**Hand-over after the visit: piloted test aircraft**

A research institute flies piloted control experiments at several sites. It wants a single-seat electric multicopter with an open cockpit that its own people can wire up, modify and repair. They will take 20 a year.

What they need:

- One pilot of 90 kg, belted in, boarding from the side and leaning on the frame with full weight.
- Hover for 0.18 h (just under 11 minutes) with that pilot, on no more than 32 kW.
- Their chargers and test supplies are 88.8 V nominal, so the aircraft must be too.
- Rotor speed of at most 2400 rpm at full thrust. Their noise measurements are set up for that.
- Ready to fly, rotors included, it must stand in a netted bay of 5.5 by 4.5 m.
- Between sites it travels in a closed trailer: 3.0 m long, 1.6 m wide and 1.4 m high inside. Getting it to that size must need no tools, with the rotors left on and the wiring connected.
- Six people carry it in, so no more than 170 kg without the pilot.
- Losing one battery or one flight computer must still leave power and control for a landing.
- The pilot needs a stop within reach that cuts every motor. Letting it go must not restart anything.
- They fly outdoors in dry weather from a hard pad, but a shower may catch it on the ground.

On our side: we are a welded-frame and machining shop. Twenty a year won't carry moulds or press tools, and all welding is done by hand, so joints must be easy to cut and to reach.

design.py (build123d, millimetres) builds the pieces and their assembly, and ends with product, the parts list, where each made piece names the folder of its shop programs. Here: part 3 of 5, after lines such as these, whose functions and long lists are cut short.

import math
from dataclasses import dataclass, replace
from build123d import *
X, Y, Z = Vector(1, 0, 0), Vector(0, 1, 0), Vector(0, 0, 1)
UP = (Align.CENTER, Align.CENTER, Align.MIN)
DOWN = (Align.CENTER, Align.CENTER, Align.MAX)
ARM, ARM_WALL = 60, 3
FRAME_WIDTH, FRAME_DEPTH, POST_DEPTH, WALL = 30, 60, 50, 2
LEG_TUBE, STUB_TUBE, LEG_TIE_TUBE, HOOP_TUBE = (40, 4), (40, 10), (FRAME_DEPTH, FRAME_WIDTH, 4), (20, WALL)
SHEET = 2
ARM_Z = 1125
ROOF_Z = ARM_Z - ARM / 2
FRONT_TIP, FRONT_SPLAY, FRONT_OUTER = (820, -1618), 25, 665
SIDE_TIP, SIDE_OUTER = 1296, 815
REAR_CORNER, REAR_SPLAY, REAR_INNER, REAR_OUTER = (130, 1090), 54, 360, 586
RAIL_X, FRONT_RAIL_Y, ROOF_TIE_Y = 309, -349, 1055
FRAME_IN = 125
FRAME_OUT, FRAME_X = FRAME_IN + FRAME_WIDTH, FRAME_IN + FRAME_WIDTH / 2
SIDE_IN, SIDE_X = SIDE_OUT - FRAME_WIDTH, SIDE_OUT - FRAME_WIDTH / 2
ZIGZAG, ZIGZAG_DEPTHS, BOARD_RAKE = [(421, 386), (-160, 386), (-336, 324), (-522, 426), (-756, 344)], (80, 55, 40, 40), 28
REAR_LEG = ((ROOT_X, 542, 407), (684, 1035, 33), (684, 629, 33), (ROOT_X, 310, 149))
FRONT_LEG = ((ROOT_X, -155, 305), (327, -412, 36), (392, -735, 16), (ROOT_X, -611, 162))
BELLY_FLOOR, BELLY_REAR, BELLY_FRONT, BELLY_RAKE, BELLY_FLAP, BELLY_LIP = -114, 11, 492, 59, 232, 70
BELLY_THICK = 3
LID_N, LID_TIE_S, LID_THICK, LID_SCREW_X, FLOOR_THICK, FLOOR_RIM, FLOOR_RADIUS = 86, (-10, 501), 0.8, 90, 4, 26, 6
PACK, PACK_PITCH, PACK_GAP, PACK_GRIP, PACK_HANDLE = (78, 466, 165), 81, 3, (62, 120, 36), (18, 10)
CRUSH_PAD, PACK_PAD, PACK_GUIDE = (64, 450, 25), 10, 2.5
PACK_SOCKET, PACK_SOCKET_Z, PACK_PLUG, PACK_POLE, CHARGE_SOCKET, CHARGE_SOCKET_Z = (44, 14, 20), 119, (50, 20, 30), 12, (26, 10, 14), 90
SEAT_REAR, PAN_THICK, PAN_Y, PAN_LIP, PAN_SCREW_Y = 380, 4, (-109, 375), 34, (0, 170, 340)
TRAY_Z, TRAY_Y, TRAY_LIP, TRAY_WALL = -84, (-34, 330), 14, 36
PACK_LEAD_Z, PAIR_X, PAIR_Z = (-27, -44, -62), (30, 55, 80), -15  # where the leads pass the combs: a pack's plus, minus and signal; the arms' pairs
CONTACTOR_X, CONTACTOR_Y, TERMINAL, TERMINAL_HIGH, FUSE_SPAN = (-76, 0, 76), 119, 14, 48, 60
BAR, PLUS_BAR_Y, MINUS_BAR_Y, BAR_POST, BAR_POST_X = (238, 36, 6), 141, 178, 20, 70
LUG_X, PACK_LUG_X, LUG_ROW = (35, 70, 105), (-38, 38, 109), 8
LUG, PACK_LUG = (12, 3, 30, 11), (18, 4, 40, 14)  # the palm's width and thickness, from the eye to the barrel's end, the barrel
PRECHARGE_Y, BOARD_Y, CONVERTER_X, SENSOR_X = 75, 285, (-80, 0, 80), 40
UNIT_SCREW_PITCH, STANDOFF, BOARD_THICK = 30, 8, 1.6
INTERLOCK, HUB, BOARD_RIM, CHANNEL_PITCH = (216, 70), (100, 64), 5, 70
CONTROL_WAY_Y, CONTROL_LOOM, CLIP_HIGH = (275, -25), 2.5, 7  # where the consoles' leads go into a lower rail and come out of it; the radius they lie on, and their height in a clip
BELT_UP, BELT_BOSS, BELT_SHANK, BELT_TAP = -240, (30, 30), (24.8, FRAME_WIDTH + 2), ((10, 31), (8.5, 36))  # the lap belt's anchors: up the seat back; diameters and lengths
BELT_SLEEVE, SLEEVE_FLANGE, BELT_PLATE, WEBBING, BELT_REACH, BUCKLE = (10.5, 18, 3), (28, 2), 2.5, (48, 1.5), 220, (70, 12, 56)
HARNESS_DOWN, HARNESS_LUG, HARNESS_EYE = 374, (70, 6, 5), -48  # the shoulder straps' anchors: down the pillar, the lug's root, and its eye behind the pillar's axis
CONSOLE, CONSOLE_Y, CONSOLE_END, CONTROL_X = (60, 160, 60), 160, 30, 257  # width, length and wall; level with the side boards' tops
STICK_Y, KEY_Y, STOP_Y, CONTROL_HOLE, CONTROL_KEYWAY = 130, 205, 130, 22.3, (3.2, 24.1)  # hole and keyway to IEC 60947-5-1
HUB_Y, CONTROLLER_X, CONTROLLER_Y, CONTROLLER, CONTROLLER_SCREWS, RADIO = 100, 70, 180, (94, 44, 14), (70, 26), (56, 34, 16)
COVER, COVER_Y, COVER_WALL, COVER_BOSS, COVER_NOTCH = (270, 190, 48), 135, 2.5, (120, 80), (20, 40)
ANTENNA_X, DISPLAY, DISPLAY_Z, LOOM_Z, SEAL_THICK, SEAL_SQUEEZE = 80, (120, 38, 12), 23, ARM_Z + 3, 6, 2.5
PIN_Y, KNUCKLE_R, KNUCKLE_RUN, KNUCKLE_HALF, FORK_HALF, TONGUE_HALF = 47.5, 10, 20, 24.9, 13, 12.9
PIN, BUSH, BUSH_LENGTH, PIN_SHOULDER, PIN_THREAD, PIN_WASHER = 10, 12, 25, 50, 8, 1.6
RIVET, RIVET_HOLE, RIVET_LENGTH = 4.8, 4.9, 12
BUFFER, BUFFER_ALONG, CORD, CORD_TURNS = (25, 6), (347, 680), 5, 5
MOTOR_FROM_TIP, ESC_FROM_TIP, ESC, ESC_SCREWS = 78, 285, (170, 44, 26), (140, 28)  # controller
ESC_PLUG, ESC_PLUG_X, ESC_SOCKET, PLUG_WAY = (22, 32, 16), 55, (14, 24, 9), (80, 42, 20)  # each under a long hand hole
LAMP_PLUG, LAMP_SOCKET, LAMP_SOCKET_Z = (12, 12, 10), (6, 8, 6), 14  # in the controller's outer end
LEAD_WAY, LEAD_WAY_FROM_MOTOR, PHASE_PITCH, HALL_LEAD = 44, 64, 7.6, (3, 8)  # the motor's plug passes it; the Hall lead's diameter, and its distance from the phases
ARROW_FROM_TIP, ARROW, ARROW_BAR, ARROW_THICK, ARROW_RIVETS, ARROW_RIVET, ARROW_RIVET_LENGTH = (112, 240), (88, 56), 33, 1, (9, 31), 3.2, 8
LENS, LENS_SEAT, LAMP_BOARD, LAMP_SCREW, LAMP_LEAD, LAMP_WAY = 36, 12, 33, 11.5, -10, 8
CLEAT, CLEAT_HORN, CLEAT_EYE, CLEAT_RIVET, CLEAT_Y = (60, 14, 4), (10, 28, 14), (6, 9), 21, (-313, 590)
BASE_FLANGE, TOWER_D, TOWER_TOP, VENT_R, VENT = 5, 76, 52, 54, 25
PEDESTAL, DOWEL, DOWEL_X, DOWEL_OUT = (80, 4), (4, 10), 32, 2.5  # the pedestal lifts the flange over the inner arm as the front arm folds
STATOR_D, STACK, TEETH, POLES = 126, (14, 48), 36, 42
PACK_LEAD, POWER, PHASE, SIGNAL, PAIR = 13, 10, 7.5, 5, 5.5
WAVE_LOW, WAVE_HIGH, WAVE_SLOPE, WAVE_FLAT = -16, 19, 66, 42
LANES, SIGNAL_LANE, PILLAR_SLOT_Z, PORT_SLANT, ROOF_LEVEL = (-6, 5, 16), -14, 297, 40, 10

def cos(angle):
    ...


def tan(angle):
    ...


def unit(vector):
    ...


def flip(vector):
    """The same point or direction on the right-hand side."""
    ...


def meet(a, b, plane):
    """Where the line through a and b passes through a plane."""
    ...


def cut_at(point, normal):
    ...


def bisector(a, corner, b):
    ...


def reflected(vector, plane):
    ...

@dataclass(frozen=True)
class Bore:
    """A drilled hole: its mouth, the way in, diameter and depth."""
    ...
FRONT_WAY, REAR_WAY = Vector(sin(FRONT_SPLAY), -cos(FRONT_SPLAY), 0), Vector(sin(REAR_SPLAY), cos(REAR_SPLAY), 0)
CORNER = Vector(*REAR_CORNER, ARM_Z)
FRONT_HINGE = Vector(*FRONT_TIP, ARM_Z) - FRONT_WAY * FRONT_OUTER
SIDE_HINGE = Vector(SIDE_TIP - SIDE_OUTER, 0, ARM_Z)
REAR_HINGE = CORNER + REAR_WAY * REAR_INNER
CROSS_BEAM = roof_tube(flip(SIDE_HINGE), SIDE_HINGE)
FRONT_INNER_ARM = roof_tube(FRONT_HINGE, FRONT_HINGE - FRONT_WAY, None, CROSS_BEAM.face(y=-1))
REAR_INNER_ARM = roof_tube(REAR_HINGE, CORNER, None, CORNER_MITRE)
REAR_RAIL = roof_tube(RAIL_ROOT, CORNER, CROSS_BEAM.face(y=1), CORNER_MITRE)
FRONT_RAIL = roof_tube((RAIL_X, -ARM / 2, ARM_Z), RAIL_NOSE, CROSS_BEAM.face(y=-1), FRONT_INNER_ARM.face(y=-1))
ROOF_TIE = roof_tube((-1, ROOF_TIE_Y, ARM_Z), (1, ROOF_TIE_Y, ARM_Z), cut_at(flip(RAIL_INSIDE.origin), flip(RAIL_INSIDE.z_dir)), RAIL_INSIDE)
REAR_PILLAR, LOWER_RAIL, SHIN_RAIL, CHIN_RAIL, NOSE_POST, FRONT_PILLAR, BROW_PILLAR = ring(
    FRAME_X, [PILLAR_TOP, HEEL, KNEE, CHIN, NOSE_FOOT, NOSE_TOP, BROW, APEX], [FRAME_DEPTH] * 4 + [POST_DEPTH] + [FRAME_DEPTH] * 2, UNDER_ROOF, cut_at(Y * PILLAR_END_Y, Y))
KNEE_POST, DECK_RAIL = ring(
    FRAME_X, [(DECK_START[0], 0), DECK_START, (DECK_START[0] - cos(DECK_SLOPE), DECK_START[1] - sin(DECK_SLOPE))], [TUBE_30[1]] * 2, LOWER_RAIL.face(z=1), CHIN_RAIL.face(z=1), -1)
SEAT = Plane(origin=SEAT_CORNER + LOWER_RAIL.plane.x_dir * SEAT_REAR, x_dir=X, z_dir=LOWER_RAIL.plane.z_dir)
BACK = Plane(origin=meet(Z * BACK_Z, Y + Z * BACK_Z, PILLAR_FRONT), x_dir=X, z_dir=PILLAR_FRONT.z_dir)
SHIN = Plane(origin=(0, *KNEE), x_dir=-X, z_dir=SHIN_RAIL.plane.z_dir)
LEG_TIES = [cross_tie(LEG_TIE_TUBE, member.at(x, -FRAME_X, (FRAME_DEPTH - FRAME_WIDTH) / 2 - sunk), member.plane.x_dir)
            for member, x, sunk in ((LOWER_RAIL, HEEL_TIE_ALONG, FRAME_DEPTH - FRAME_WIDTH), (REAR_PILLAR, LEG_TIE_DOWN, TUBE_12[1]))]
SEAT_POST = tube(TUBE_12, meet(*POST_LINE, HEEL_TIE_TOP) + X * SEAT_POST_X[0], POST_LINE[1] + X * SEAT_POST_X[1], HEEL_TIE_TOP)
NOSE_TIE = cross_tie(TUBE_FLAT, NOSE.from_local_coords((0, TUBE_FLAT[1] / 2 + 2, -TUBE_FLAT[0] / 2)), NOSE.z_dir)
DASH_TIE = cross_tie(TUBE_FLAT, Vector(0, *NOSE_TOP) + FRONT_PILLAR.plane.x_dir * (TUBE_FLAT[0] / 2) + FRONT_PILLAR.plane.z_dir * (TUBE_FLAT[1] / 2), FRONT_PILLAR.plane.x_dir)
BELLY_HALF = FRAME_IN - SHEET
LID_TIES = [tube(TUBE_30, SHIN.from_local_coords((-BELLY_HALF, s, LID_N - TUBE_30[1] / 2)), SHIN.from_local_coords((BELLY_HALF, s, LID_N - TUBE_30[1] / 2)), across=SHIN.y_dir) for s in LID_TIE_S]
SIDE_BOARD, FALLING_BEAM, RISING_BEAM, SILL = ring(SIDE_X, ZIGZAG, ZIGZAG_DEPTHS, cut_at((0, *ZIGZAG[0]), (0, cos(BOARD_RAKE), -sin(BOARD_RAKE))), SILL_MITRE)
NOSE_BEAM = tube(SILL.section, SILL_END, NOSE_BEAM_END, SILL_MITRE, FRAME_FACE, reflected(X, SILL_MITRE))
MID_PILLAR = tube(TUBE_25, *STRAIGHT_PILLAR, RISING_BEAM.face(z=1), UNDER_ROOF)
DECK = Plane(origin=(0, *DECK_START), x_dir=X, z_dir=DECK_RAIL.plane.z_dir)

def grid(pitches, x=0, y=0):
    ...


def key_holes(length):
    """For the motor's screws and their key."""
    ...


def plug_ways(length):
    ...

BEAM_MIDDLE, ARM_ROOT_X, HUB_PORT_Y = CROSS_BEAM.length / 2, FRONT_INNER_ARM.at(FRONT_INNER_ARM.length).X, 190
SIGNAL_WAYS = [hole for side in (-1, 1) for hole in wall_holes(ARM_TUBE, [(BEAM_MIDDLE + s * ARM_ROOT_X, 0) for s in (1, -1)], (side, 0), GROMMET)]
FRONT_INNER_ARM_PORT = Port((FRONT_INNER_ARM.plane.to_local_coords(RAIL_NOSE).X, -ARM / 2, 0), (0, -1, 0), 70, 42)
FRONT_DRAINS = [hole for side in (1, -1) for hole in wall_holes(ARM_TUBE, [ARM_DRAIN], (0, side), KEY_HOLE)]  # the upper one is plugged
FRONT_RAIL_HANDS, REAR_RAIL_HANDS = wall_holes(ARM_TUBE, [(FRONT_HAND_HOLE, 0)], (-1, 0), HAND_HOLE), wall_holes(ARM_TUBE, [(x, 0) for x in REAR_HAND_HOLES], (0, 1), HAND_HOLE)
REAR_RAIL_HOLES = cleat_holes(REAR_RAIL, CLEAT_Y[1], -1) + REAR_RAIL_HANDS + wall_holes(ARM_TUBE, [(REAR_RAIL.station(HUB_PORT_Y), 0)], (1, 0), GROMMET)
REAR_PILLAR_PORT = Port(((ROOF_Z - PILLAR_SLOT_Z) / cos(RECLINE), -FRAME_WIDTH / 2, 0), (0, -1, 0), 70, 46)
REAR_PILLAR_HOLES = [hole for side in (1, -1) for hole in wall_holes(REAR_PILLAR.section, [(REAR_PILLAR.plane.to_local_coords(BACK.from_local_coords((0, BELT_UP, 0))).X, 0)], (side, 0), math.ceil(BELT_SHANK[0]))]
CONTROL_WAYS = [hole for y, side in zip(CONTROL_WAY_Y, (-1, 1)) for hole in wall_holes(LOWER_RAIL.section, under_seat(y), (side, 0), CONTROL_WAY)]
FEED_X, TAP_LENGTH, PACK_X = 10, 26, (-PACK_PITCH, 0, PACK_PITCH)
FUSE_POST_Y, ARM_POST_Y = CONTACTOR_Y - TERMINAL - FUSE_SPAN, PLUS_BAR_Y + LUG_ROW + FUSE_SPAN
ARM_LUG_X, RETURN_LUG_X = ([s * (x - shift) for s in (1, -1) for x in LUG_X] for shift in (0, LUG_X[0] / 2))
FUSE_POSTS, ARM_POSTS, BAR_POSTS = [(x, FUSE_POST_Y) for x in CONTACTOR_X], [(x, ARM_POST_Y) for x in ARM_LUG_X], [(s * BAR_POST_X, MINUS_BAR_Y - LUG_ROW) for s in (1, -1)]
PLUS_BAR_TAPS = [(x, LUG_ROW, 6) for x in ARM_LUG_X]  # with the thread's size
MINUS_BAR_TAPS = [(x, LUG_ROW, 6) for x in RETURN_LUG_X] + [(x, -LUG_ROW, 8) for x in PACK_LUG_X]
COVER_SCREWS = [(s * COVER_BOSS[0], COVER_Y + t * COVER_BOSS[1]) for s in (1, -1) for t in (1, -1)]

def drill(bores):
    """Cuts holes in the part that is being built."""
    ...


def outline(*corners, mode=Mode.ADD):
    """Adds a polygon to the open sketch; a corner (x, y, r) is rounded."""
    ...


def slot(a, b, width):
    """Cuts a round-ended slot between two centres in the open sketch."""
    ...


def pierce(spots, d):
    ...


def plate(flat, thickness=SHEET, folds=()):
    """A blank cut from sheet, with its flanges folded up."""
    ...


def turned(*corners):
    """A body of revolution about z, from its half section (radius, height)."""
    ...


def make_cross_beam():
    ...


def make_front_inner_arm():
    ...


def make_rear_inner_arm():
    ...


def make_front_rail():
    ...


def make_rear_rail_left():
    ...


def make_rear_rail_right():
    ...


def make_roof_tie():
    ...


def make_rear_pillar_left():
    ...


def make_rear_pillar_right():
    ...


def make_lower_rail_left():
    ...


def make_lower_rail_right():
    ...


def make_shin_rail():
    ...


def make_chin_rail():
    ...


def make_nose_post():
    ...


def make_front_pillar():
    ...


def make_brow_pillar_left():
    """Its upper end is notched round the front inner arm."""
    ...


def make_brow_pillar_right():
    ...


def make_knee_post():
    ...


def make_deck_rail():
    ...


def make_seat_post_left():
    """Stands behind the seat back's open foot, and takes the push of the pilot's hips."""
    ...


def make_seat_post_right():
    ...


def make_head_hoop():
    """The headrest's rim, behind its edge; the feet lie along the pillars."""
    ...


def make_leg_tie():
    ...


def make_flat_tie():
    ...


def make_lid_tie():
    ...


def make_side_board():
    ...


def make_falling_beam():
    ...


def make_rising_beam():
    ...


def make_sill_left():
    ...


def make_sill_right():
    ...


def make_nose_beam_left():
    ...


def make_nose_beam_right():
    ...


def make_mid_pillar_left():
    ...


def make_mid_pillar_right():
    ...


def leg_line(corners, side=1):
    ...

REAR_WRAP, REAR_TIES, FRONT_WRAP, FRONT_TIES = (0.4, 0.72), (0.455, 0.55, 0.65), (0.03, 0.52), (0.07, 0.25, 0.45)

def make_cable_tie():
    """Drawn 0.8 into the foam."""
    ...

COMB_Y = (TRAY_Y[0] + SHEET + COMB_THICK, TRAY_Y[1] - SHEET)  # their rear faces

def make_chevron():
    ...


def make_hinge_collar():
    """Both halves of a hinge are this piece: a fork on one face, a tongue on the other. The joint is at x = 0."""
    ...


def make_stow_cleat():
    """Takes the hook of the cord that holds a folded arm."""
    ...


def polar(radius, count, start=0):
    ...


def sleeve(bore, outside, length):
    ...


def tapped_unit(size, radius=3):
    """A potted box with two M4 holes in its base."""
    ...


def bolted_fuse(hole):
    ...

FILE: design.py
def make_arm_fuse():
    return bolted_fuse(6.6)


def bus_bar_flat(spots, d):
    with BuildSketch() as flat:
        RectangleRounded(*BAR[:2], 5)
        pierce(spots, d)
    return flat.sketch


PLUS_BAR_HOLES, MINUS_BAR_HOLES = ([(x, CONTACTOR_Y + TERMINAL - PLUS_BAR_Y) for x in CONTACTOR_X], 9), ([(x, y - MINUS_BAR_Y) for x, y in BAR_POSTS], 6.6)


def bus_bar(holes, taps):
    with BuildPart() as part:
        extrude(bus_bar_flat(*holes), BAR[2], dir=Z)
        drill([Bore((x, y, 0), (0, 0, 1), d, BAR[2]) for x, y, d in taps])
    return part.part


def make_plus_bar():
    return bus_bar(PLUS_BAR_HOLES, PLUS_BAR_TAPS)


def make_minus_bar():
    return bus_bar(MINUS_BAR_HOLES, MINUS_BAR_TAPS)


def cable_lug(size, eye):
    """The eye is at the origin and the barrel points along y."""
    width, thick, length, barrel = size
    with BuildPart() as part:
        with BuildSketch():
            SlotCenterPoint((0, length / 8), (0, 0), width)
            pierce([(0, 0)], eye)
        extrude(amount=thick)
        with Locations(Plane(origin=(0, length, barrel / 2), z_dir=-Y)):
            Cylinder(barrel / 2, length * 2 / 3, align=UP)
    return part.part


def make_cable_lug():
    return cable_lug(LUG, 6.5)


def make_pack_lug():
    return cable_lug(PACK_LUG, 8.5)


def make_fused_tap():
    """A ring terminal with a fuse in its barrel, which points along y."""
    with BuildPart() as part:
        with BuildSketch():
            with Locations((0, 3)):
                SlotOverall(20, 14, rotation=90)
            pierce([(0, 0)], 8.5)
        extrude(amount=1)
        with Locations(Plane(origin=(0, TAP_LENGTH, 3.5), z_dir=-Y)):
            Cylinder(3.4, TAP_LENGTH - 9.5, align=UP)
    return part.part


def make_precharge_unit():
    return tapped_unit((44, 22, 22))


def make_converter():
    return tapped_unit((62, 44, 14))


def make_height_sensor():
    """Hangs under the tray and looks through its two lenses 20 degrees ahead, which is straight down in forward flight."""
    with BuildPart() as part:
        add(tapped_unit((42, 20, 14)))
        with Locations((-7, 0, 14), (7, 0, 14)):
            Cylinder(5.5, 3, align=UP)
    return part.part


def make_radio():
    with BuildPart() as part:
        add(tapped_unit(RADIO))
        with Locations((18, 0, RADIO[2])):
            Cylinder(4, 24, align=UP)
    return part.part


def make_flight_controller():
    """A sensor cube on its own dampers, on a carrier with the plugs."""
    with BuildPart() as part:
        with BuildSketch():
            RectangleRounded(*CONTROLLER[:2], 5)
        extrude(amount=CONTROLLER[2])
        with Locations((0, 0, CONTROLLER[2])):
            Box(38, 38, 20, align=UP)
        drill([Bore((x, y, 0), (0, 0, 1), 4, 8) for x, y in grid(CONTROLLER_SCREWS)])
    return part.part


def make_antenna():
    return turned((0, 0), (30, 0), (30, 9), (24, 15), (0, 17))


def circuit_board(size):
    with BuildPart() as part:
        with BuildSketch():
            RectangleRounded(*size, 3)
            pierce(grid([side - 2 * BOARD_RIM for side in size]), 3.2)
        extrude(amount=BOARD_THICK)
    return part.part


def make_interlock_board():
    return circuit_board(INTERLOCK)


def make_hub_board():
    return circuit_board(HUB)


def make_flight_display():
    """On the cover's rear wall, in the pilot's line of sight: charge left, time left and warnings."""
    with BuildPart() as part:
        add(tapped_unit(DISPLAY))
        with Locations((0, 0, DISPLAY[2])):
            Box(DISPLAY[0] - 16, DISPLAY[1] - 8, 0.6, align=DOWN, mode=Mode.SUBTRACT)
    return part.part


def entry_seal_flat():
    with BuildSketch() as flat:
        Rectangle(COVER_NOTCH[0] + 2 * SEAL_SQUEEZE, COVER_NOTCH[1] + SEAL_SQUEEZE, align=(Align.CENTER, Align.MIN))
        slot((-3, LOOM_Z - ROOF_Z), (3, LOOM_Z - ROOF_Z), SIGNAL + 0.4)
    return flat.sketch


def make_entry_seal():
    """Foam, slit at fitting, that shuts a notch of the cover round its two cables; drawn at its free size, which the notch squeezes."""
    return plate(entry_seal_flat(), SEAL_THICK)


COVER_ENTRIES = [Location((s * ARM_ROOT_X, (COVER_WALL - COVER[1]) / 2)) for s in (1, -1)] + [Location((s * (COVER[0] - COVER_WALL) / 2, HUB_Y + 20 - COVER_Y), 90) for s in (1, -1)]


def make_avionics_cover():
    """Open side down, with a notch for each bundle of cables."""
    length, width, high = COVER
    with BuildPart() as part:
        with BuildSketch():
            RectangleRounded(length, width, 12)
        extrude(amount=high)
        chamfer(part.edges().group_by(Axis.Z)[-1], 3)
        with BuildSketch():
            RectangleRounded(length - 2 * COVER_WALL, width - 2 * COVER_WALL, 12 - COVER_WALL)
        extrude(amount=high - COVER_WALL, mode=Mode.SUBTRACT)
        with Locations(*[(x, y - COVER_Y) for x, y in COVER_SCREWS]):
            Cylinder(6, high - 1, align=UP)
            Cylinder(3.2 / 2, 14, align=UP, mode=Mode.SUBTRACT)
        with Locations(*COVER_ENTRIES):
            Box(COVER_NOTCH[0], 2 * COVER_WALL, COVER_NOTCH[1], align=UP, mode=Mode.SUBTRACT)
        drill([Bore((x, width / 2, DISPLAY_Z), (0, -1, 0), d, COVER_WALL) for x, d in ((-UNIT_SCREW_PITCH / 2, 4.5), (0, 10), (UNIT_SCREW_PITCH / 2, 4.5))])
        drill([Bore((s * ANTENNA_X, 0, high), (0, 0, -1), 10, COVER_WALL) for s in (1, -1)])
    return part.part


def panel_control(*head):
    """The fixed part of a control for a 22 mm panel hole (IEC 60947-5-1), its bezel on z = 0; a lug under the bezel lies in the hole's keyway."""
    with BuildPart() as part:
        add(turned((0, -30), (9, -30), (9, -12), (11, -12), (11, 0), (15, 0), (15, 3), *head))
        with Locations((0, CONTROL_KEYWAY[1] - CONTROL_HOLE / 2 - 0.2)):
            Box(CONTROL_KEYWAY[0] - 0.2, 3, SHEET - 0.2, align=(Align.CENTER, Align.MAX, Align.MAX))
    return part.part


STICK_BALL, STICK_STEM, STICK_THROW, KEY_BARREL, KEY_ON, KEY_START, STOP_STEM, STOP_STROKE = 7, 3, 20, 6, 90, 135, 5, 4
STOP_GUARD, STOP_HINGE, STOP_PIN, STOP_EAR, STOP_LID, STOP_OPEN = (21, 24), (0, -25, 27), (3, 18), (3.2, 4), 3.5, 90  # radius and height; place; diameter and length; radius and width; the cover's top above its pin


def make_thumb_stick():
    """The stick's ball lies at z = 0, and its stem meets the cone above it at full throw."""
    throat = STICK_STEM / cos(STICK_THROW)
    with BuildPart() as part:
        add(panel_control((11, 7), (throat + 7 * tan(STICK_THROW), 7), (throat, 0), (0, 0)))
        Sphere(STICK_BALL + 0.05, mode=Mode.SUBTRACT)
    return part.part


def make_stick_knob():
    """Tilts for pitch and roll and twists for yaw; the rocker on top is for climb, and the two buttons for take-off and landing."""
    with BuildPart() as part:
        Sphere(STICK_BALL)
        add(turned((0, 0), (STICK_STEM, 0), (STICK_STEM, 16), (10, 20), (13, 36), (12, 39), (0, 39)))
        with Locations((0, 0, 39)):
            Box(7, 16, 3, align=UP)
        with Locations((-7.5, 0, 39), (7.5, 0, 39)):
            Cylinder(2.5, 1.5, align=UP)
    return part.part


def key_barrel(play, turn=0):
    """The key's barrel, or the room for it; a bit at its foot runs between two stops."""
    with BuildPart() as part:
        with Locations((0, 0, -8 - play)):
            Cylinder(KEY_BARREL + play, 14 + play, align=UP)
            Cylinder(KEY_BARREL + 2 + play, 4 + 2 * play, 30 + turn, align=(None, None, Align.MIN))
    return part.part


def make_key_switch():
    with BuildPart() as part:
        add(panel_control((12, 6), (0, 6)))
        add(key_barrel(0.05, KEY_START), mode=Mode.SUBTRACT)
    return part.part


def make_key():
    with BuildPart() as part:
        add(key_barrel(0))
        with BuildSketch(Plane.YZ):
            outline((-4, 6), (4, 6), (4, 10), (10, 13, 3), (10, 26, 5), (-10, 26, 5), (-10, 13, 3), (-4, 10))
        extrude(amount=1.25, both=True)
    return part.part


def make_stop_button():
    """The mushroom stands inside its guard collar. A lug on the collar has the cover's pin, and a wall that it opens against."""
    bore, (r, high), (x, y, z) = STOP_STEM + 0.05, STOP_GUARD, STOP_HINGE
    with BuildPart() as part:
        add(panel_control((r, 5), (r, high), (r - 2, high), (r - 2, 8), (bore, 8), (bore, 0), (bore + 2, 0), (bore + 2, -3 - STOP_STROKE), (0, -3 - STOP_STROKE)))
        with BuildSketch(Plane.YZ):
            outline((1 - r, 14), (1 - r, high), (y + 2, high), (y + 2, z + 1), (y - STOP_LID, z + 1), (y - STOP_LID, z + 9), (y - STOP_LID - 3, z + 9), (y - STOP_LID - 3, 20))
        extrude(amount=STOP_PIN[1] / 2 - STOP_EAR[1] - 0.2, both=True)
        with Locations(Plane(origin=STOP_HINGE, z_dir=X)):
            Cylinder(STOP_PIN[0] / 2, STOP_PIN[1])
    return part.part


def make_stop_cover():
    """Lies on the guard collar, clear of the mushroom; a spring round its pin shuts it."""
    (r, high), (x, y, z), top = STOP_GUARD, STOP_HINGE, STOP_HINGE[2] + STOP_LID
    with BuildPart() as part:
        add(turned((0, top), (0, top - 2), (r - 2, top - 2), (r - 2, high), (r, high), (r, top)))
        with Locations((0, r - 2, top)):
            Box(16, 10, 2, align=(Align.CENTER, Align.MIN, Align.MAX))
        for side in (1, -1):
            with BuildSketch(Plane.YZ.offset(side * (STOP_PIN[1] - STOP_EAR[1]) / 2)):
                with Locations((y, z)):
                    Circle(STOP_EAR[0])
                    Rectangle(7, STOP_LID, align=Align.MIN)
                pierce([(y, z)], STOP_PIN[0] + 0.1)
            extrude(amount=STOP_EAR[1] / 2, both=True)
    return part.part


def make_stop_mushroom():
    return turned((0, -3), (STOP_STEM + 2, -3), (STOP_STEM + 2, 0), (STOP_STEM, 0), (STOP_STEM, 14), (16, 14), (16, 20), (10, 23), (0, 24))


def make_panel_nut():
    with BuildPart() as part:
        with BuildSketch():
            RegularPolygon(13.5, 6, major_radius=False)
            Circle(11, mode=Mode.SUBTRACT)
        extrude(amount=5)
    return part.part


BELT_X = FRAME_OUT + BELT_BOSS[1] + (BELT_SLEEVE[2] - BELT_PLATE) / 2  # its plates' inner faces


def make_lap_belt():
    """Drawn buckled and shortened. Its anchor plates swivel on the x axis, and the webbing runs from them toward -y."""
    width, thick = WEBBING
    with BuildPart() as part:
        with BuildSketch(Plane.YZ.offset(BELT_X)):
            outline((20, -18, 16), (20, 18, 16), (-36, width / 2 + 3, 5), (-52, width / 2 + 3, 5), (-52, -width / 2 - 3, 5), (-36, -width / 2 - 3, 5))
            pierce([(0, 0)], BELT_SLEEVE[1] + 0.3)
        extrude(amount=BELT_PLATE)
        with BuildSketch():
            outline((BELT_X, -40), (BELT_X + thick, -40), (BELT_X + thick, -BELT_REACH, 90), (0, -BELT_REACH), (0, thick - BELT_REACH), (BELT_X, thick - BELT_REACH, 90 - thick))
        extrude(amount=width / 2, both=True)
        mirror(about=Plane.YZ)
        with BuildSketch(Plane.XZ.offset(BELT_REACH - thick)):
            RectangleRounded(BUCKLE[0], BUCKLE[2], 8)
        extrude(amount=BUCKLE[1])
    return part.part


def make_shoulder_strap():
    """Drawn rolled up on its anchor plate, whose eye is the origin; its tongue goes into the lap belt's buckle."""
    with BuildPart() as part:
        with BuildSketch():
            with Locations((0, 16)):
                RectangleRounded(WEBBING[0] + 6, 60, 12)
            pierce([(0, 0)], 11)
        extrude(amount=BELT_PLATE)
        with Locations(Plane(origin=(0, 34, 22), z_dir=X)):
            Cylinder(21, WEBBING[0])
    return part.part


SLEEVE_PROFILE = [(BELT_SLEEVE[1] / 2, 0), (BELT_SLEEVE[1] / 2, BELT_SLEEVE[2]), (SLEEVE_FLANGE[0] / 2, BELT_SLEEVE[2]), (SLEEVE_FLANGE[0] / 2, BELT_SLEEVE[2] + SLEEVE_FLANGE[1])]
BOSS_PROFILE = [(BELT_SHANK[0] / 2 - 1, -BELT_SHANK[1]), (BELT_SHANK[0] / 2, 1 - BELT_SHANK[1]), (BELT_SHANK[0] / 2, 0), (BELT_BOSS[0] / 2, 0), (BELT_BOSS[0] / 2, BELT_BOSS[1])]


def make_belt_sleeve():
    """The belt's screw clamps it, and leaves the anchor plate free to swivel under its flange."""
    return turned((BELT_SLEEVE[0] / 2, 0), *SLEEVE_PROFILE, (BELT_SLEEVE[0] / 2, SLEEVE_PROFILE[-1][1]))


def make_belt_boss():
    """Goes through a rear pillar and is welded to both walls; it brings the lap belt's anchor out beside the hip. z = 0 is the pillar's outer face"""
    with BuildPart() as part:
        add(turned((0, -BELT_SHANK[1]), *BOSS_PROFILE, (0, BELT_BOSS[1])))
        drill([Bore((0, 0, BELT_BOSS[1]), (0, 0, -1), *size) for size in BELT_TAP])
    return part.part


# Standard fasteners


def make_belt_washer():
    """ISO 7089 M10"""
    return sleeve(10.5, 20, 2)


def locking_nut(d, flats, body, high):
    """ISO 7040"""
    with BuildPart() as part:
        with BuildSketch():
            RegularPolygon(flats / 2, 6, major_radius=False)
        extrude(amount=body)
        add(turned((0, body), (flats * 0.47, body), (flats * 0.4, high), (0, high)))
        Cylinder(d / 2, high, align=UP, mode=Mode.SUBTRACT)
    return part.part


def make_belt_nut():
    return locking_nut(10, 16, 8.4, 11.4)


def make_pivot_nut():
    return locking_nut(PIN_THREAD, 13, 6.8, 9.2)


def make_pivot_washer():
    """ISO 7089 M8"""
    return sleeve(8.4, 16, PIN_WASHER)


def screw(d, length, head, high, key, domed=False):
    """The head bears on z = 0; a hexagon socket of that key size."""
    top = [(head / 2, high * 0.15), (head * 0.38, high * 0.7), (key * 0.62, high)] if domed else [(head / 2, high * 0.9), (head * 0.45, high)]
    with BuildPart() as part:
        add(turned((0, -length), (d * 0.4, -length), (d / 2, d * 0.1 - length), (d / 2, 0), (head / 2, 0), *top, (0, high)))
        with BuildSketch(Plane.XY.offset(high)):
            RegularPolygon(key / 2, 6, major_radius=False)
        extrude(amount=-high * 0.55, mode=Mode.SUBTRACT)
    return part.part


def cap_screw(d, length):
    """ISO 4762"""
    return screw(d, length, {4: 7, 6: 10, 8: 13}[d], d, {4: 3, 6: 5, 8: 6}[d])


def button_screw(d, length):
    """ISO 7380"""
    return screw(d, length, {3: 5.7, 4: 7.6, 5: 9.5, 6: 10.5, 8: 14, 10: 17.5}[d], 0.55 * d, {3: 2, 4: 2.5, 5: 3, 6: 4, 8: 5, 10: 6}[d], True)


def make_cover_screw():
    return turned((0, -13), (1, -13), (2.1, -10), (2.1, 0), (4, 0), (4, 2), (2.5, 3.1), (0, 3.1))


def blind_rivet(d, grip, length=RIVET_LENGTH):
    """The dome bears on z = 0 and the bulb lies behind the grip; the tail has its full length, as before setting."""
    return turned((0, -length), (d / 2, -length), (d / 2, -grip - 3), (d * 0.65, -grip - 1), (d * 0.65, -grip), (d / 2, -grip), (d / 2, 0), (d * 0.95, 0), (d * 0.7, d * 0.2), (0, d * 0.27))


def rivet_nut(d, outside, length):
    """Flush with z = 0."""
    return turned((d / 2, 0), (d / 2, -length), (outside / 2, -length), (outside / 2, 0))


def make_standoff():
    return sleeve(3, 4.2, STANDOFF)


# Placing


def right(plane):
    """The place on the right of a piece that is symmetric about its xz plane, or mirrored in it."""
    return Plane(origin=flip(plane.origin), x_dir=flip(plane.x_dir), z_dir=flip(plane.z_dir)).location


def turned_over(plane, thickness=0):
    """The place on the right of a piece that is only turned over."""
    return Plane(origin=flip(plane.origin + plane.z_dir * thickness), x_dir=flip(plane.x_dir), z_dir=-flip(plane.z_dir)).location


def mirrored(place):
    return [place, right(Plane(place))]


def pair(member, piece):
    return [member.plane.location * piece, right(member.plane) * piece]


def pair_over(plane, piece, thickness=0):
    return [plane.location * piece, turned_over(plane, thickness) * piece]


def at(spots, z, turn=(0, 0, 0)):
    return [Location((x, y, z), turn) for x, y in spots]


def seated(spots, z, turn=(0, 0, 0)):
    """Places in the seat's plane."""
    return [SEAT.location * place for place in at(spots, z, turn)]


def mouth(hole):
    return Plane(origin=hole.at, z_dir=-Vector(hole.along)).location


@dataclass(frozen=True)
class Arm:
    """An outer arm. roll turns its hinge about the tube, so that upright pins have their heads on top; pivot is the side of the collar that has the pivot; hand 1 turns anticlockwise from above; blade is where the propeller stands."""

    name: str
    hinge: Vector
    way: Vector
    length: float
    roll: float
    pivot: int
    hand: int
    blade: float

    @property
    def level(self):
        return abs(self.roll) == 90

    @property
    def place(self):
        return Plane(origin=self.hinge, x_dir=self.way, z_dir=Z).location

    @property
    def collar(self):
        return self.place * Rot(self.roll, 0, 0)

    @property
    def pin_way(self):
        return Plane(self.collar).z_dir

    @property
    def pin(self):
        return self.collar * Pos(0, self.pivot * PIN_Y)

    @property
    def lock(self):
        return self.collar * Pos(0, -self.pivot * PIN_Y) * Rot(0, 0, 180 * (self.pivot > 0))

    @property
    def pad(self):
        return self.place * Pos(self.length - MOTOR_FROM_TIP, 0, ARM / 2)

    @property
    def motor(self):
        return self.pad * Pos(0, 0, PEDESTAL[1])

    @property
    def rotor(self):
        return Location(self.motor.position, (0, 0, self.blade))

    @property
    def cap(self):
        return self.place * Plane(origin=(self.length, 0, 0), x_dir=Y, z_dir=X).location

    @property
    def controller(self):
        return self.place * Pos(self.length - ESC_FROM_TIP, 0, ARM_WALL - ARM / 2)

    def at(self, x, y=0, z=0):
        return (self.place * Pos(x, y, z)).position


ARMS = [
    Arm("front left", FRONT_HINGE, FRONT_WAY, FRONT_OUTER, 180, -1, -1, 165),
    Arm("front right", flip(FRONT_HINGE), flip(FRONT_WAY), FRONT_OUTER, 180, 1, 1, 163),
    Arm("side left", SIDE_HINGE, X, SIDE_OUTER, 90, -1, 1, 95),
    Arm("side right", flip(SIDE_HINGE), -X, SIDE_OUTER, -90, 1, -1, 44),
    Arm("rear left", REAR_HINGE, REAR_WAY, REAR_OUTER, 180, 1, -1, 60),
    Arm("rear right", flip(REAR_HINGE), flip(REAR_WAY), REAR_OUTER, 180, -1, 1, 172),
]
COLLARS = [arm.collar * Rot(0, 0, 180) for arm in ARMS] + [arm.collar for arm in ARMS]
PIVOT_TONGUES, LOCK_TONGUES = ([k + 6 * (arm.pivot * way < 0) for k, arm in enumerate(ARMS)] for way in (1, -1))
CHEVRONS = [arm.place * Plane(origin=(arm.length - tip, side * ARM / 2, 0), x_dir=X, z_dir=Y * side).location for arm in ARMS for side in (1, -1) for tip in ARROW_FROM_TIP]
CLEAT_PLANES = [Plane(origin=rail.at(rail.station(y), side * ARM / 2), x_dir=rail.plane.x_dir, z_dir=rail.plane.y_dir * side) for rail, y, side in zip((FRONT_RAIL, REAR_RAIL), CLEAT_Y, (1, -1))]
CLEATS = [place for plane in CLEAT_PLANES for place in (plane.location, right(plane))]
WRAP_TIES = [Plane(origin=line @ share, x_dir=(line % share).cross(Z.cross(line % share)), z_dir=line % share).location
            for corners, shares in ((REAR_LEG, REAR_TIES), (FRONT_LEG, FRONT_TIES)) for side in (1, -1) for line in [leg_line(corners, side)] for share in shares]
RAIL_WAY = Plane(REAR_RAIL.plane.location * mouth(REAR_RAIL_HOLES[-1]))
ROOF_GROMMETS = [CROSS_BEAM.plane.location * mouth(hole) for hole in SIGNAL_WAYS] + [RAIL_WAY.location, right(RAIL_WAY)]
PORT_FACE = Plane(origin=REAR_PILLAR.at(*REAR_PILLAR_PORT.at), x_dir=REAR_PILLAR.plane.x_dir, z_dir=-X)
PAN_SPOTS = [(s * FRAME_X, y) for s in (1, -1) for y in PAN_SCREW_Y]
PACK_S, PACK_N = BELLY_REAR + BELLY_THICK + PACK_GAP, BELLY_FLOOR + BELLY_THICK + CRUSH_PAD[2]
PACK_PADS = [Location((0, s, LID_N), (180, 0, 0)) for s in (PACK_S + 45, PACK_S + PACK[1] - 45)]
PACK_GUIDES = [  # on the rear lip, the front tie, the sides and the middle pack
    Location((0, PACK_S - PACK_GAP, BELLY_FLOOR + 39), (-90, 0, 0)), Location((0, PACK_S + PACK[1] + PACK_GAP, LID_N - 32), (90, 0, 0)),
    *[Plane(origin=(side * x, PACK_S + PACK[1] / 2, 22), x_dir=Y, z_dir=X * side * way).location for x, way in ((BELLY_HALF, -1), (PACK[0] / 2, 1)) for side in (-1, 1)]]
TERMINAL_Z, MINUS_Z, FUSE_TAB = TRAY_Z + TERMINAL_HIGH, TRAY_Z + BAR_POST, 2
OVER = (180, 0, 0)
ARM_LUGS, RETURN_LUGS = seated(ARM_POSTS, TERMINAL_Z + BAR[2] + FUSE_TAB), seated([(x, MINUS_BAR_Y + LUG_ROW) for x in RETURN_LUG_X], MINUS_Z + BAR[2])
PACK_MINUS_LUGS = seated([(x, MINUS_BAR_Y - LUG_ROW) for x in PACK_LUG_X], MINUS_Z + BAR[2], (0, 0, 180))
PACK_PLUS_LUGS = seated(FUSE_POSTS, TERMINAL_Z + FUSE_TAB, (0, 0, 180))
FUSED_TAPS = seated([(x, CONTACTOR_Y - TERMINAL) for x in CONTACTOR_X], TERMINAL_Z + FUSE_TAB, (0, 0, 90))
BOARD_Z, HUB_Z = TRAY_Z - SHEET + STANDOFF, ROOF_Z - SHEET + STANDOFF
CONSOLE_Z = ZIGZAG[0][1] + ZIGZAG_DEPTHS[0]
CONSOLES = [Plane(origin=(side * SIDE_IN, CONSOLE_Y, CONSOLE_Z), x_dir=X * -side, z_dir=-Z).location for side in (1, -1)]
CONTROLS = at([(-CONTROL_X, STICK_Y), (CONTROL_X, KEY_Y), (CONTROL_X, STOP_Y)], CONSOLE_Z)
KNEE_POST_Y = KNEE_POST.plane.origin.Y
UNDER_DECK = [DECK.from_local_coords((x, y, -CLIP_HIGH)) for x, y in ((FRAME_OUT + CLIP_HIGH, -17.5), (CONTROL_X, 100))]  # the way of a console's leads
CABLE_CLIPS = [place for plane in (Plane(origin=(FRAME_OUT, KNEE_POST_Y, 372), x_dir=Z, z_dir=X),
                                   Plane(origin=UNDER_DECK[0] * 0.4 + UNDER_DECK[1] * 0.6 + DECK.z_dir * CLIP_HIGH, x_dir=UNDER_DECK[1] - UNDER_DECK[0], z_dir=-DECK.z_dir)) for place in mirrored(plane.location)]
RAIL_GROMMETS = [place for hole in CONTROL_WAYS for place in mirrored(LOWER_RAIL.plane.location * mouth(hole))]
COMBS = seated([(0, y) for y in COMB_Y], 0, (90, 0, 0))
BELT_BOSSES = mirrored(REAR_PILLAR.plane.location * mouth(REAR_PILLAR_HOLES[0]))
BELT_AXIS, BUCKLE_CORNER = SEAT.to_local_coords(BELT_BOSSES[0].position), Vector(BELT_REACH - WEBBING[1] + BUCKLE[1], BUCKLE[2] / 2)
BELT_TILT = math.degrees(math.asin((BELT_AXIS.Z - PAN_THICK) / BUCKLE_CORNER.length) - math.atan2(BUCKLE_CORNER.Y, BUCKLE_CORNER.X))  # its buckle lies on the pan
BELT = SEAT.location * Location((0, BELT_AXIS.Y, BELT_AXIS.Z), (BELT_TILT, 0, 0))
DISPLAY_SEAT = Plane(origin=(0, COVER_Y + COVER[1] / 2, ROOF_Z + DISPLAY_Z), x_dir=X, z_dir=Y).location
HARNESS_FACE = Plane(origin=REAR_PILLAR.at(HARNESS_DOWN, -FRAME_WIDTH / 2), x_dir=REAR_PILLAR.plane.x_dir, z_dir=-X)
HARNESS_LUGS = [HARNESS_FACE.location, Plane(origin=flip(HARNESS_FACE.origin), x_dir=-HARNESS_FACE.x_dir, z_dir=X).location]
HARNESS_EYES = [place * Pos(0, HARNESS_EYE) for place in HARNESS_LUGS]
BELT_NUT_SEATS = [place * Rot(*OVER) for place in HARNESS_EYES]

ARM_PORT_FACE = Plane(origin=FRONT_INNER_ARM.at(*FRONT_INNER_ARM_PORT.at), x_dir=FRONT_INNER_ARM.plane.x_dir, z_dir=-FRONT_INNER_ARM.plane.y_dir)
RAIL_PORT_FACE = Plane(origin=REAR_PILLAR.plane.origin, x_dir=Y, z_dir=-Z)
HAND_HOLES = [place for rail, holes in ((FRONT_RAIL, FRONT_RAIL_HANDS), (REAR_RAIL, REAR_RAIL_HANDS)) for hole in holes for place in mirrored(rail.plane.location * mouth(hole))]
PLUG_COVERS = [arm.place * Pos(port.at) for arm in ARMS for port in plug_ways(arm.length)]
PLUGGED_HOLES = [arm.place * mouth(hole) for arm in ARMS for hole in key_holes(arm.length)] + mirrored(FRONT_INNER_ARM.plane.location * mouth(FRONT_DRAINS[0]))
BUFFERS = [place for member, along, side, up in ((FRONT_RAIL, BUFFER_ALONG[0], 1, 0), (SIDE_BOARD, SIDE_BOARD.station(0), 1, -26), (REAR_RAIL, BUFFER_ALONG[1], -1, 0))
           for place in mirrored(Plane(origin=member.at(along, side * member.section[0] / 2, up), z_dir=member.plane.y_dir * side).location)]
CORDS = [LEG_TIES[1].plane.location * Pos(FRAME_IN + side * (55 + k * (CORD * CORD_TURNS + 1))) for side in (1, -1) for k in range(3)]

# The boards' plugs (x, y on the board), which the cables end in. Those along the interlock board's front edge are entered from the side
CHANNELS, EDGE_ROW, SIDE_ENTRY = [k * CHANNEL_PITCH for k in (-1, 0, 1)], -24, (10, 3.5)
INTERLOCK_PLUGS = {**{f"{name} {k + 1}": (middle + x * CHANNEL_PITCH / 4, y) for k, middle in enumerate(CHANNELS)
                      for name, x, y in (("converter", -1, EDGE_ROW), ("contactor", 0, EDGE_ROW), ("pack", 1, EDGE_ROW), ("panel", -1, 6))},
                   "precharge": (-35, EDGE_ROW), "height": (35, EDGE_ROW), "start": (-31, 6), "feed left": (35, 27), "stick left": (15, 27), "feed right": (-35, 27), "stick right": (-55, 27)}
HUB_PLUGS = {f"{name} {side}": (s * x, y) for side, s in (("left", 1), ("right", -1))
             for name, x, y in (("front", 12, -26), ("side", 26, -20), ("rear", 39, -15), ("feed", 38, 10), ("controller", 17.5, 25))}
PLUG_HIGH = 10


def plug(board, name):
    """Where a lead leaves a board's plug; the interlock board's are in the seat's plane."""
    spots, y, z = (HUB_PLUGS, HUB_Y, HUB_Z) if board == "hub" else (INTERLOCK_PLUGS, BOARD_Y, BOARD_Z)
    ahead, high = SIDE_ENTRY if board != "hub" and spots[name][1] == EDGE_ROW else (0, PLUG_HIGH)
    return Vector(spots[name][0], y + spots[name][1] - ahead, z + BOARD_THICK + high)


def cable(d, colour, corners, arm=None):
    """A cable through these corners, each rounded to a good three diameters; beyond the hinge it goes with the outer arm."""
    corners = [Vector(corner) for corner in corners]
    ways = [unit(b - a) for a, b in zip(corners, corners[1:])]
    points = [(corners[0], ways[0])]
    for corner, before, after in zip(corners[1:], ways, ways[1:]):
        reach = 3.1 * d * tan(before.get_angle(after) / 2)
        points += [(corner - before * reach, before), (corner + after * reach, after)] if reach > 1 else [(corner, unit(before + after))]
    points.append((corners[-1], ways[-1]))
    points = points[:1] + [after for before, after in zip(points, points[1:]) if (after[0] - before[0]).length > 2]
    body = lambda point: f"{arm.name} arm" if arm and (point - arm.hinge).dot(arm.way) > 0 and abs(point.Z - ARM_Z) < ARM else "airframe"
    return {"d": d, "finish": f"{colour} rubber", "through": [[body(point), [round(v, 1) for v in point], [round(v, 3) for v in way]] for point, way in points]}


def tray_cable(d, colour, corners):
    return cable(d, colour, [SEAT.from_local_coords(Vector(corner)) for corner in corners])


def abreast(corners, side):
    """The corners of a cable that runs beside this line, starting that far aside."""
    found = [corners[0] + side]
    for a, corner, b in zip(corners, corners[1:], corners[2:]):
        mitre = bisector(a, corner, b)
        found.append(meet(a + side, corner + side, mitre))
        side = reflected(side, mitre)
    return found + [corners[-1] + side]


def up_the_pillar(x, lane, top):
    """From the power tray's rear comb over the heel tie, aslant through the rear pillar's port and up to that height in the roof."""
    inside = REAR_PILLAR_PORT.at[0] - FRAME_WIDTH / 2 / tan(PORT_SLANT)
    comb, along = SEAT.from_local_coords((x, TRAY_Y[1] - 26, PAIR_Z)), [REAR_PILLAR.at(station, 0, -lane) for station in (inside, 0)]
    return [comb, meet(comb, comb + SEAT.y_dir, cut_at(along[0], BACK.z_dir)), REAR_PILLAR.at(inside + (FRAME_X - x) / tan(PORT_SLANT), x - FRAME_X, -lane), along[0], meet(*along, cut_at(Z * top, Z))]


def into_the_arm(kind, lane, end):
    """Across the hinge, on its pivot's side, to that place (y, z) on the supply plug. The cables are sleeved and laced in waves, each with 30 of slack, which the fold draws out:
    it takes 100 of 120 at the front, 57 of 75 at the side and 82 of 90 at the rear."""
    arm, run = ARMS[2 * kind], (WAVE_HIGH - WAVE_LOW) / tan(WAVE_SLOPE)
    pitch, face = 2 * (run + WAVE_FLAT), arm.length - ESC_FROM_TIP - ESC_PLUG_X - ESC_PLUG[0] / 2
    lead, inner, outer = ((-600, 4, 0), (-100, 0, 3), (-302, 2, 1))[kind]
    starts = [lead + 30 + k * pitch for k in range(inner)] + [80 + k * pitch for k in range(outer)]
    waves = [corner for x in starts for corner in ((x, WAVE_LOW), (x + run, WAVE_HIGH), (x + run + WAVE_FLAT, WAVE_HIGH), (x + 2 * run + WAVE_FLAT, WAVE_LOW))]
    waves = waves[:-1] if outer else waves + [(130, WAVE_LOW)]
    roll = Rot(0 if arm.level else -90 * arm.pivot, 0, 0)
    return [(arm.place * roll * Pos(x, lane, z)).position for x, z in [(lead, WAVE_LOW), *waves]] + [arm.at(face - 30, *end), arm.at(face, *end)]


def arm_cables(k):
    """Supply pair, throttle lead, phases, Hall lead and lamp lead of one arm."""
    arm, left = ARMS[k], ARMS[k - k % 2]
    kind, hand = k // 2, (flip if k % 2 else Vector)
    in_rail = lambda y, z, across=0: REAR_RAIL.at(REAR_RAIL.station(y), across, z)
    top = ARM_WALL - ARM / 2 + ESC[2]
    power = [
        up_the_pillar(PAIR_X[0], LANES[1], ARM_Z + 19) + [in_rail(700, ROOF_LEVEL), in_rail(140, ROOF_LEVEL), *[Vector(RAIL_X, y, ARM_Z + ROOF_LEVEL) for y in (55, -55)], FRONT_RAIL.at(FRONT_RAIL.length + 54, 0, ROOF_LEVEL)],
        up_the_pillar(PAIR_X[1], LANES[0], ARM_Z + 6) + [in_rail(700, -ROOF_LEVEL), in_rail(140, -ROOF_LEVEL), *[Vector(RAIL_X, y, ARM_Z - ROOF_LEVEL) for y in (60, -8)]],
        up_the_pillar(PAIR_X[2], LANES[2], ARM_Z - 8) + [CORNER + Vector(6, 12, -8)]][kind]
    lead = left.at(Plane(left.place).to_local_coords(into_the_arm(kind, 0, (0, 0))[0]).X, 0, power[-1].Z - ARM_Z)
    found = []
    for colour, offset, lug in (("red", PAIR, ARM_LUGS[kind]), ("black", -PAIR, RETURN_LUGS[kind])):
        *run, last = abreast(power + [lead], X * offset)
        lane = math.copysign(PAIR, Plane(left.place).to_local_coords(last).Y)
        barrel = [(lug * Pos(0, LUG[2] + ahead, LUG[3] / 2)).position for ahead in (0, 12)]
        found.append(cable(POWER, colour, map(hand, barrel + run + into_the_arm(kind, lane, (lane, top + 6))), arm))
    start = plug("hub", left.name)
    over = Vector(start.X, start.Y, LOOM_Z)
    signal = [start, over] + [
        [(ARM_ROOT_X - 3, over.Y, LOOM_Z), (ARM_ROOT_X - 3, -ARM, LOOM_Z)],
        [(ARM_ROOT_X + 3, over.Y, LOOM_Z), (ARM_ROOT_X + 3, 5, LOOM_Z)],
        [(COVER[0] / 2 - 45, HUB_Y + 17, LOOM_Z), (COVER[0] / 2 + 20, HUB_Y + 17, LOOM_Z), in_rail(HUB_PORT_Y - 3, 0, 70), in_rail(HUB_PORT_Y - 3, 0, 12), in_rail(700, 0, 18), in_rail(1030, 0, 19), CORNER + Vector(-4, 22, 4)]][kind]
    found.append(cable(SIGNAL, "grey", map(hand, signal + into_the_arm(kind, 14, (0, top + 13))), arm))
    vent, face, coil = arm.length - MOTOR_FROM_TIP - VENT_R, arm.length - ESC_FROM_TIP + ESC_PLUG_X + ESC_PLUG[0] / 2, ARM / 2 + PEDESTAL[1] + STACK[0] - 5.5
    phases = [(PHASE, colour, 0, k * PHASE_PITCH, top + 5) for k, colour in zip((-1, 0, 1), ("red", "yellow", "black"))]
    for d, colour, x, y, z in [*phases, (HALL_LEAD[0], "grey", -HALL_LEAD[1], 0, top + 14)]:
        found.append(cable(d, colour, [arm.at(vent + x, y, coil), arm.at(vent + x, y, z), arm.at(face, y, z)], arm))
    socket = (arm.controller * Pos(ESC[0] / 2 + LAMP_PLUG[0], 0, LAMP_SOCKET_Z)).position
    found.append(cable(3, "grey", [arm.at(arm.length + LENS_SEAT, 0, LAMP_LEAD), arm.at(arm.length - 30, 0, LAMP_LEAD), socket + arm.way * 20, socket], arm))
    return found


def tray_cables():
    """The packs' leads, and the thin wiring that runs forward in the power tray, under the minus bar and between the contactors; all in the seat's plane."""
    found, low = [], BOARD_Z + BOARD_THICK + SIDE_ENTRY[1]
    converter_back, comb, (plus_z, minus_z, signal_z) = 22, TRAY_Y[0], PACK_LEAD_Z
    end_of = lambda lug, *end: SEAT.to_local_coords((lug * Pos(0, *end)).position)

    def forward(name, lane, gap, *corners, d=4):
        start = plug("interlock", name)
        way = [(start.X, start.Y - 6), (lane, ARM_POST_Y + 16), (lane, MINUS_BAR_Y + 12), (gap, MINUS_BAR_Y - 22), *corners]
        found.append(tray_cable(d, "grey", [start, *[(*corner, low)[:3] for corner in way]]))

    lanes = ((-87.5, -110, -56, -57, -50, -44), (-15, -31, 0, 0, 15, 31), (50, 44, 56, 58, 87.5, 109))  # between the posts and between the contactors: converter, contactor and pack
    for k, (x, pack, converter, plus, minus, tap) in enumerate(zip(CONTACTOR_X, PACK_X, CONVERTER_X, PACK_PLUS_LUGS, PACK_MINUS_LUGS, FUSED_TAPS)):
        socket = lambda aside, s, up=0: SEAT.to_local_coords(SHIN.from_local_coords((-pack - aside, s, PACK_N + PACK_SOCKET_Z + up)))
        plus_end, minus_end = (end_of(lug, PACK_LUG[2], PACK_LUG[3] / 2) for lug in (plus, minus))
        pole, inside = pack + PACK_POLE, PACK_S + PACK_SOCKET[1]
        found.append(tray_cable(PACK_LEAD, "red", [plus_end, (x, comb - 8, plus_z), socket(-PACK_POLE, -21), socket(-PACK_POLE, inside)]))
        found.append(tray_cable(PACK_LEAD, "black", [minus_end, (minus_end.X, 22, minus_end.Z), (pole, -6, minus_z), (pole, comb - 15, minus_z), socket(PACK_POLE, -37), socket(PACK_POLE, inside)]))
        inlet = min(max(lanes[k][1], converter - 24), converter + 24)
        forward(f"converter {k + 1}", *lanes[k][:2], (lanes[k][1], 62), (inlet, converter_back + 10), (inlet, converter_back))
        forward(f"contactor {k + 1}", *lanes[k][2:4], (lanes[k][3], CONTACTOR_Y + 26, low - 3))
        forward(f"pack {k + 1}", *lanes[k][4:], (lanes[k][5], 70), (PACK_LUG_X[k], converter_back + 10, signal_z), (pack, -12, signal_z), (pack, comb - 14, signal_z),
                socket(0, -22, -10), socket(0, PACK_S - PACK_PLUG[1], -10))
        tip, down = end_of(tap, TAP_LENGTH, 3.5), converter_back + 12
        found.append(tray_cable(3, "red", [tip, tip - X * 10, (tip.X - 10, 75, tip.Z), (x - 17, 58, tip.Z), (x - 17, down, tip.Z), (x - 17, down, TRAY_Z + 5), (x - 17, converter_back, TRAY_Z + 5)]))
        gap = (-38, 36, 116)[k]
        found.append(tray_cable(3, "black", [(x + 18, converter_back, TRAY_Z + 4), (x + 18, down, TRAY_Z + 4), (gap, 62, TRAY_Z + 4), (gap, MINUS_BAR_Y, TRAY_Z + 4), (gap, MINUS_BAR_Y, MINUS_Z)]))
    forward("precharge", -21, -37, (-37, PRECHARGE_Y + 4), (-22, PRECHARGE_Y + 4), d=3)
    forward("height", 21, 37, (37, 40), (SENSOR_X, 20), (SENSOR_X, 0), (SENSOR_X, 0, TRAY_Z - SHEET), d=3)
    tip, top = end_of(FUSED_TAPS[1], TAP_LENGTH, 3.5), TRAY_Z + 22
    found.append(tray_cable(3, "red", [tip, tip - X * 10, (tip.X - 10, PRECHARGE_Y + 10, tip.Z - 6), (-17, PRECHARGE_Y, top + 14), (-17, PRECHARGE_Y, top)]))
    found.append(tray_cable(3, "red", [(17, PRECHARGE_Y, top), (17, PRECHARGE_Y, top + 14), (32, 92, TERMINAL_Z + 3), (32, PLUS_BAR_Y - BAR[1] / 2, TERMINAL_Z + 3)]))
    return found


def console_cables(hand, leads):
    """From the interlock board forward inside a lower rail, up the knee post and aft under the side deck, each lead to the control at its y."""
    found, (way_in, way_out), middle, level, under = [], CONTROL_WAY_Y, -FRAME_DEPTH / 2, TRAY_Z + 35, CONSOLE_Z - 30
    in_seat = lambda *point: SEAT.from_local_coords(point)
    way = [in_seat(60, way_in, level), in_seat(98, way_in, level), in_seat(112, way_in, middle), in_seat(FRAME_X, way_in, middle), in_seat(FRAME_X, way_out, middle), in_seat(FRAME_OUT + 16, way_out, middle),
           Vector(FRAME_OUT + CLIP_HIGH, KNEE_POST_Y, 335), *UNDER_DECK, Vector(CONTROL_X, 66, under - 16)]
    for (name, y), (aside, up) in zip(leads, polar(CONTROL_LOOM, len(leads))):
        start = plug("interlock", name)
        first, *run = map(hand, abreast(way + [Vector(CONTROL_X, y, under - 16), Vector(CONTROL_X, y, under)], SEAT.y_dir * aside + SEAT.z_dir * up))
        over, toward = in_seat(start.X, start.Y, level + up), hand(X)
        found.append(cable(3.5, "grey", [in_seat(*start), over, first + toward * ((over - first).dot(toward) + 22), *run]))
    return found


def control_cables():
    """From the interlock board to the consoles and, up each pillar, to the hub board; and the wiring under the avionics cover."""
    found = console_cables(Vector, (("start", KEY_Y), ("panel 1", STOP_Y), ("panel 2", STOP_Y), ("panel 3", STOP_Y))) + console_cables(flip, (("stick left", STICK_Y), ("stick right", STICK_Y)))
    found.append(cable(4, "grey", [(CONTROL_X + 6.5, y, CONSOLE_Z - down) for y, down in ((STOP_Y, 30), (STOP_Y, 44), (KEY_Y, 44), (KEY_Y, 30))]))
    rail = [REAR_RAIL.at(REAR_RAIL.station(y), across, up) for y, across, up in ((900, -17, -16), (700, -19, 0), (HUB_PORT_Y + 60, -12, 0), (HUB_PORT_Y + 3, -8, 0), (HUB_PORT_Y + 3, 70, 0))]
    top, rear, inner = ROOF_Z + CONTROLLER[2], CONTROLLER_Y + CONTROLLER[1] / 2, CONTROLLER_X - CONTROLLER[0] / 2
    for side, hand in (("left", Vector), ("right", flip)):
        start, end = plug("interlock", f"feed {side}"), plug("hub", f"feed {side}")
        way = [*up_the_pillar(FEED_X, SIGNAL_LANE, ARM_Z - 10), *rail, (COVER[0] / 2 + 20, HUB_Y + 23, LOOM_Z), (COVER[0] / 2 - 45, HUB_Y + 23, LOOM_Z)]
        found.append(cable(SIGNAL, "grey", [*map(SEAT.from_local_coords, (start, start + Z * 10)), *map(hand, way), (end.X, end.Y, LOOM_Z), end]))
        start, socket = plug("hub", f"controller {side}"), hand((CONTROLLER_X - 33, CONTROLLER_Y - 10, top))
        found.append(cable(4, "grey", [start, (start.X, start.Y, LOOM_Z), (socket.X, socket.Y, LOOM_Z), socket]))
        socket = (CONTROLLER_X + 33, CONTROLLER_Y - 10)
        found.append(cable(3, "grey", map(hand, [(ANTENNA_X, COVER_Y, ROOF_Z + COVER[2]), (ANTENNA_X, COVER_Y, LOOM_Z + 5), (*socket, LOOM_Z + 5), (*socket, top)])))
    found.append(cable(3, "grey", [(-x, CONTROLLER_Y, ROOF_Z + 7) for x in (inner, RADIO[1] / 2)]))
    found.append(cable(3, "grey", [(s * (inner + 10), rear + aft, ROOF_Z + 6) for s, aft in ((1, 0), (1, 12), (-1, 12), (-1, 0))]))
    socket = DISPLAY_SEAT.position
    found.append(cable(3, "grey", [socket, socket - Y * 12, (CONTROLLER_X - 15, socket.Y - 12, ROOF_Z + 8), (CONTROLLER_X - 15, rear, ROOF_Z + 8)]))
    return found


if __name__ == "__main__":
    collar, chevron, cleat, tie, lug = make_hinge_collar(), make_chevron(), make_stow_cleat(), make_cable_tie(), make_cable_lug()

    def copies(places, piece):
        return [place * piece for place in places]

    def on_arms(where, piece, places=(Pos(),)):
        return [getattr(arm, where) * place * piece for arm in ARMS for place in places]

    assembly = Compound(children=[
        LOWER_RAIL.plane.location * make_lower_rail_left(),  # Lower rail left-1
        right(LOWER_RAIL.plane) * make_lower_rail_right(),  # Lower rail right-1
        *pair(SHIN_RAIL, make_shin_rail()),  # Shin rail
        *pair(CHIN_RAIL, make_chin_rail()),  # Chin rail
        *pair(NOSE_POST, make_nose_post()),  # Nose post
        *pair(FRONT_PILLAR, make_front_pillar()),  # Front pillar
        BROW_PILLAR.plane.location * make_brow_pillar_left(),  # Brow pillar left-1
        right(BROW_PILLAR.plane) * make_brow_pillar_right(),  # Brow pillar right-1
        REAR_PILLAR.plane.location * make_rear_pillar_left(),  # Rear pillar left-1
        right(REAR_PILLAR.plane) * make_rear_pillar_right(),  # Rear pillar right-1
        *pair(KNEE_POST, make_knee_post()),  # Knee post
        *pair(DECK_RAIL, make_deck_rail()),  # Deck rail
        SEAT_POST.plane.location * make_seat_post_left(),  # Seat post left-1
        right(SEAT_POST.plane) * make_seat_post_right(),  # Seat post right-1
        BACK.offset(-HOOP_TUBE[0] / 2).location * make_head_hoop(),  # Head hoop-1
        *copies([member.plane.location for member in LEG_TIES], make_leg_tie()),  # Leg tie
        *copies([NOSE_TIE.plane.location, DASH_TIE.plane.location], make_flat_tie()),  # Flat tie
        *copies([member.plane.location for member in LID_TIES], make_lid_tie()),  # Lid tie
        CROSS_BEAM.plane.location * make_cross_beam(),  # Cross beam-1
        *pair_over(FRONT_INNER_ARM.plane, make_front_inner_arm()),  # Front inner arm
        *pair_over(REAR_INNER_ARM.plane, make_rear_inner_arm()),  # Rear inner arm
        *pair_over(FRONT_RAIL.plane, make_front_rail()),  # Front rail
        REAR_RAIL.plane.location * make_rear_rail_left(),  # Rear rail left-1
        right(REAR_RAIL.plane) * make_rear_rail_right(),  # Rear rail right-1
        ROOF_TIE.plane.location * make_roof_tie(),  # Roof tie-1
        *pair(SIDE_BOARD, make_side_board()),  # Side board
        *pair(FALLING_BEAM, make_falling_beam()),  # Falling beam
        *pair(RISING_BEAM, make_rising_beam()),  # Rising beam
        SILL.plane.location * make_sill_left(),  # Sill left-1
        right(SILL.plane) * make_sill_right(),  # Sill right-1
        NOSE_BEAM.plane.location * make_nose_beam_left(),  # Nose beam left-1
        right(NOSE_BEAM.plane) * make_nose_beam_right(),  # Nose beam right-1
        MID_PILLAR.plane.location * make_mid_pillar_left(),  # Mid pillar left-1
        right(MID_PILLAR.plane) * make_mid_pillar_right(),  # Mid pillar right-1
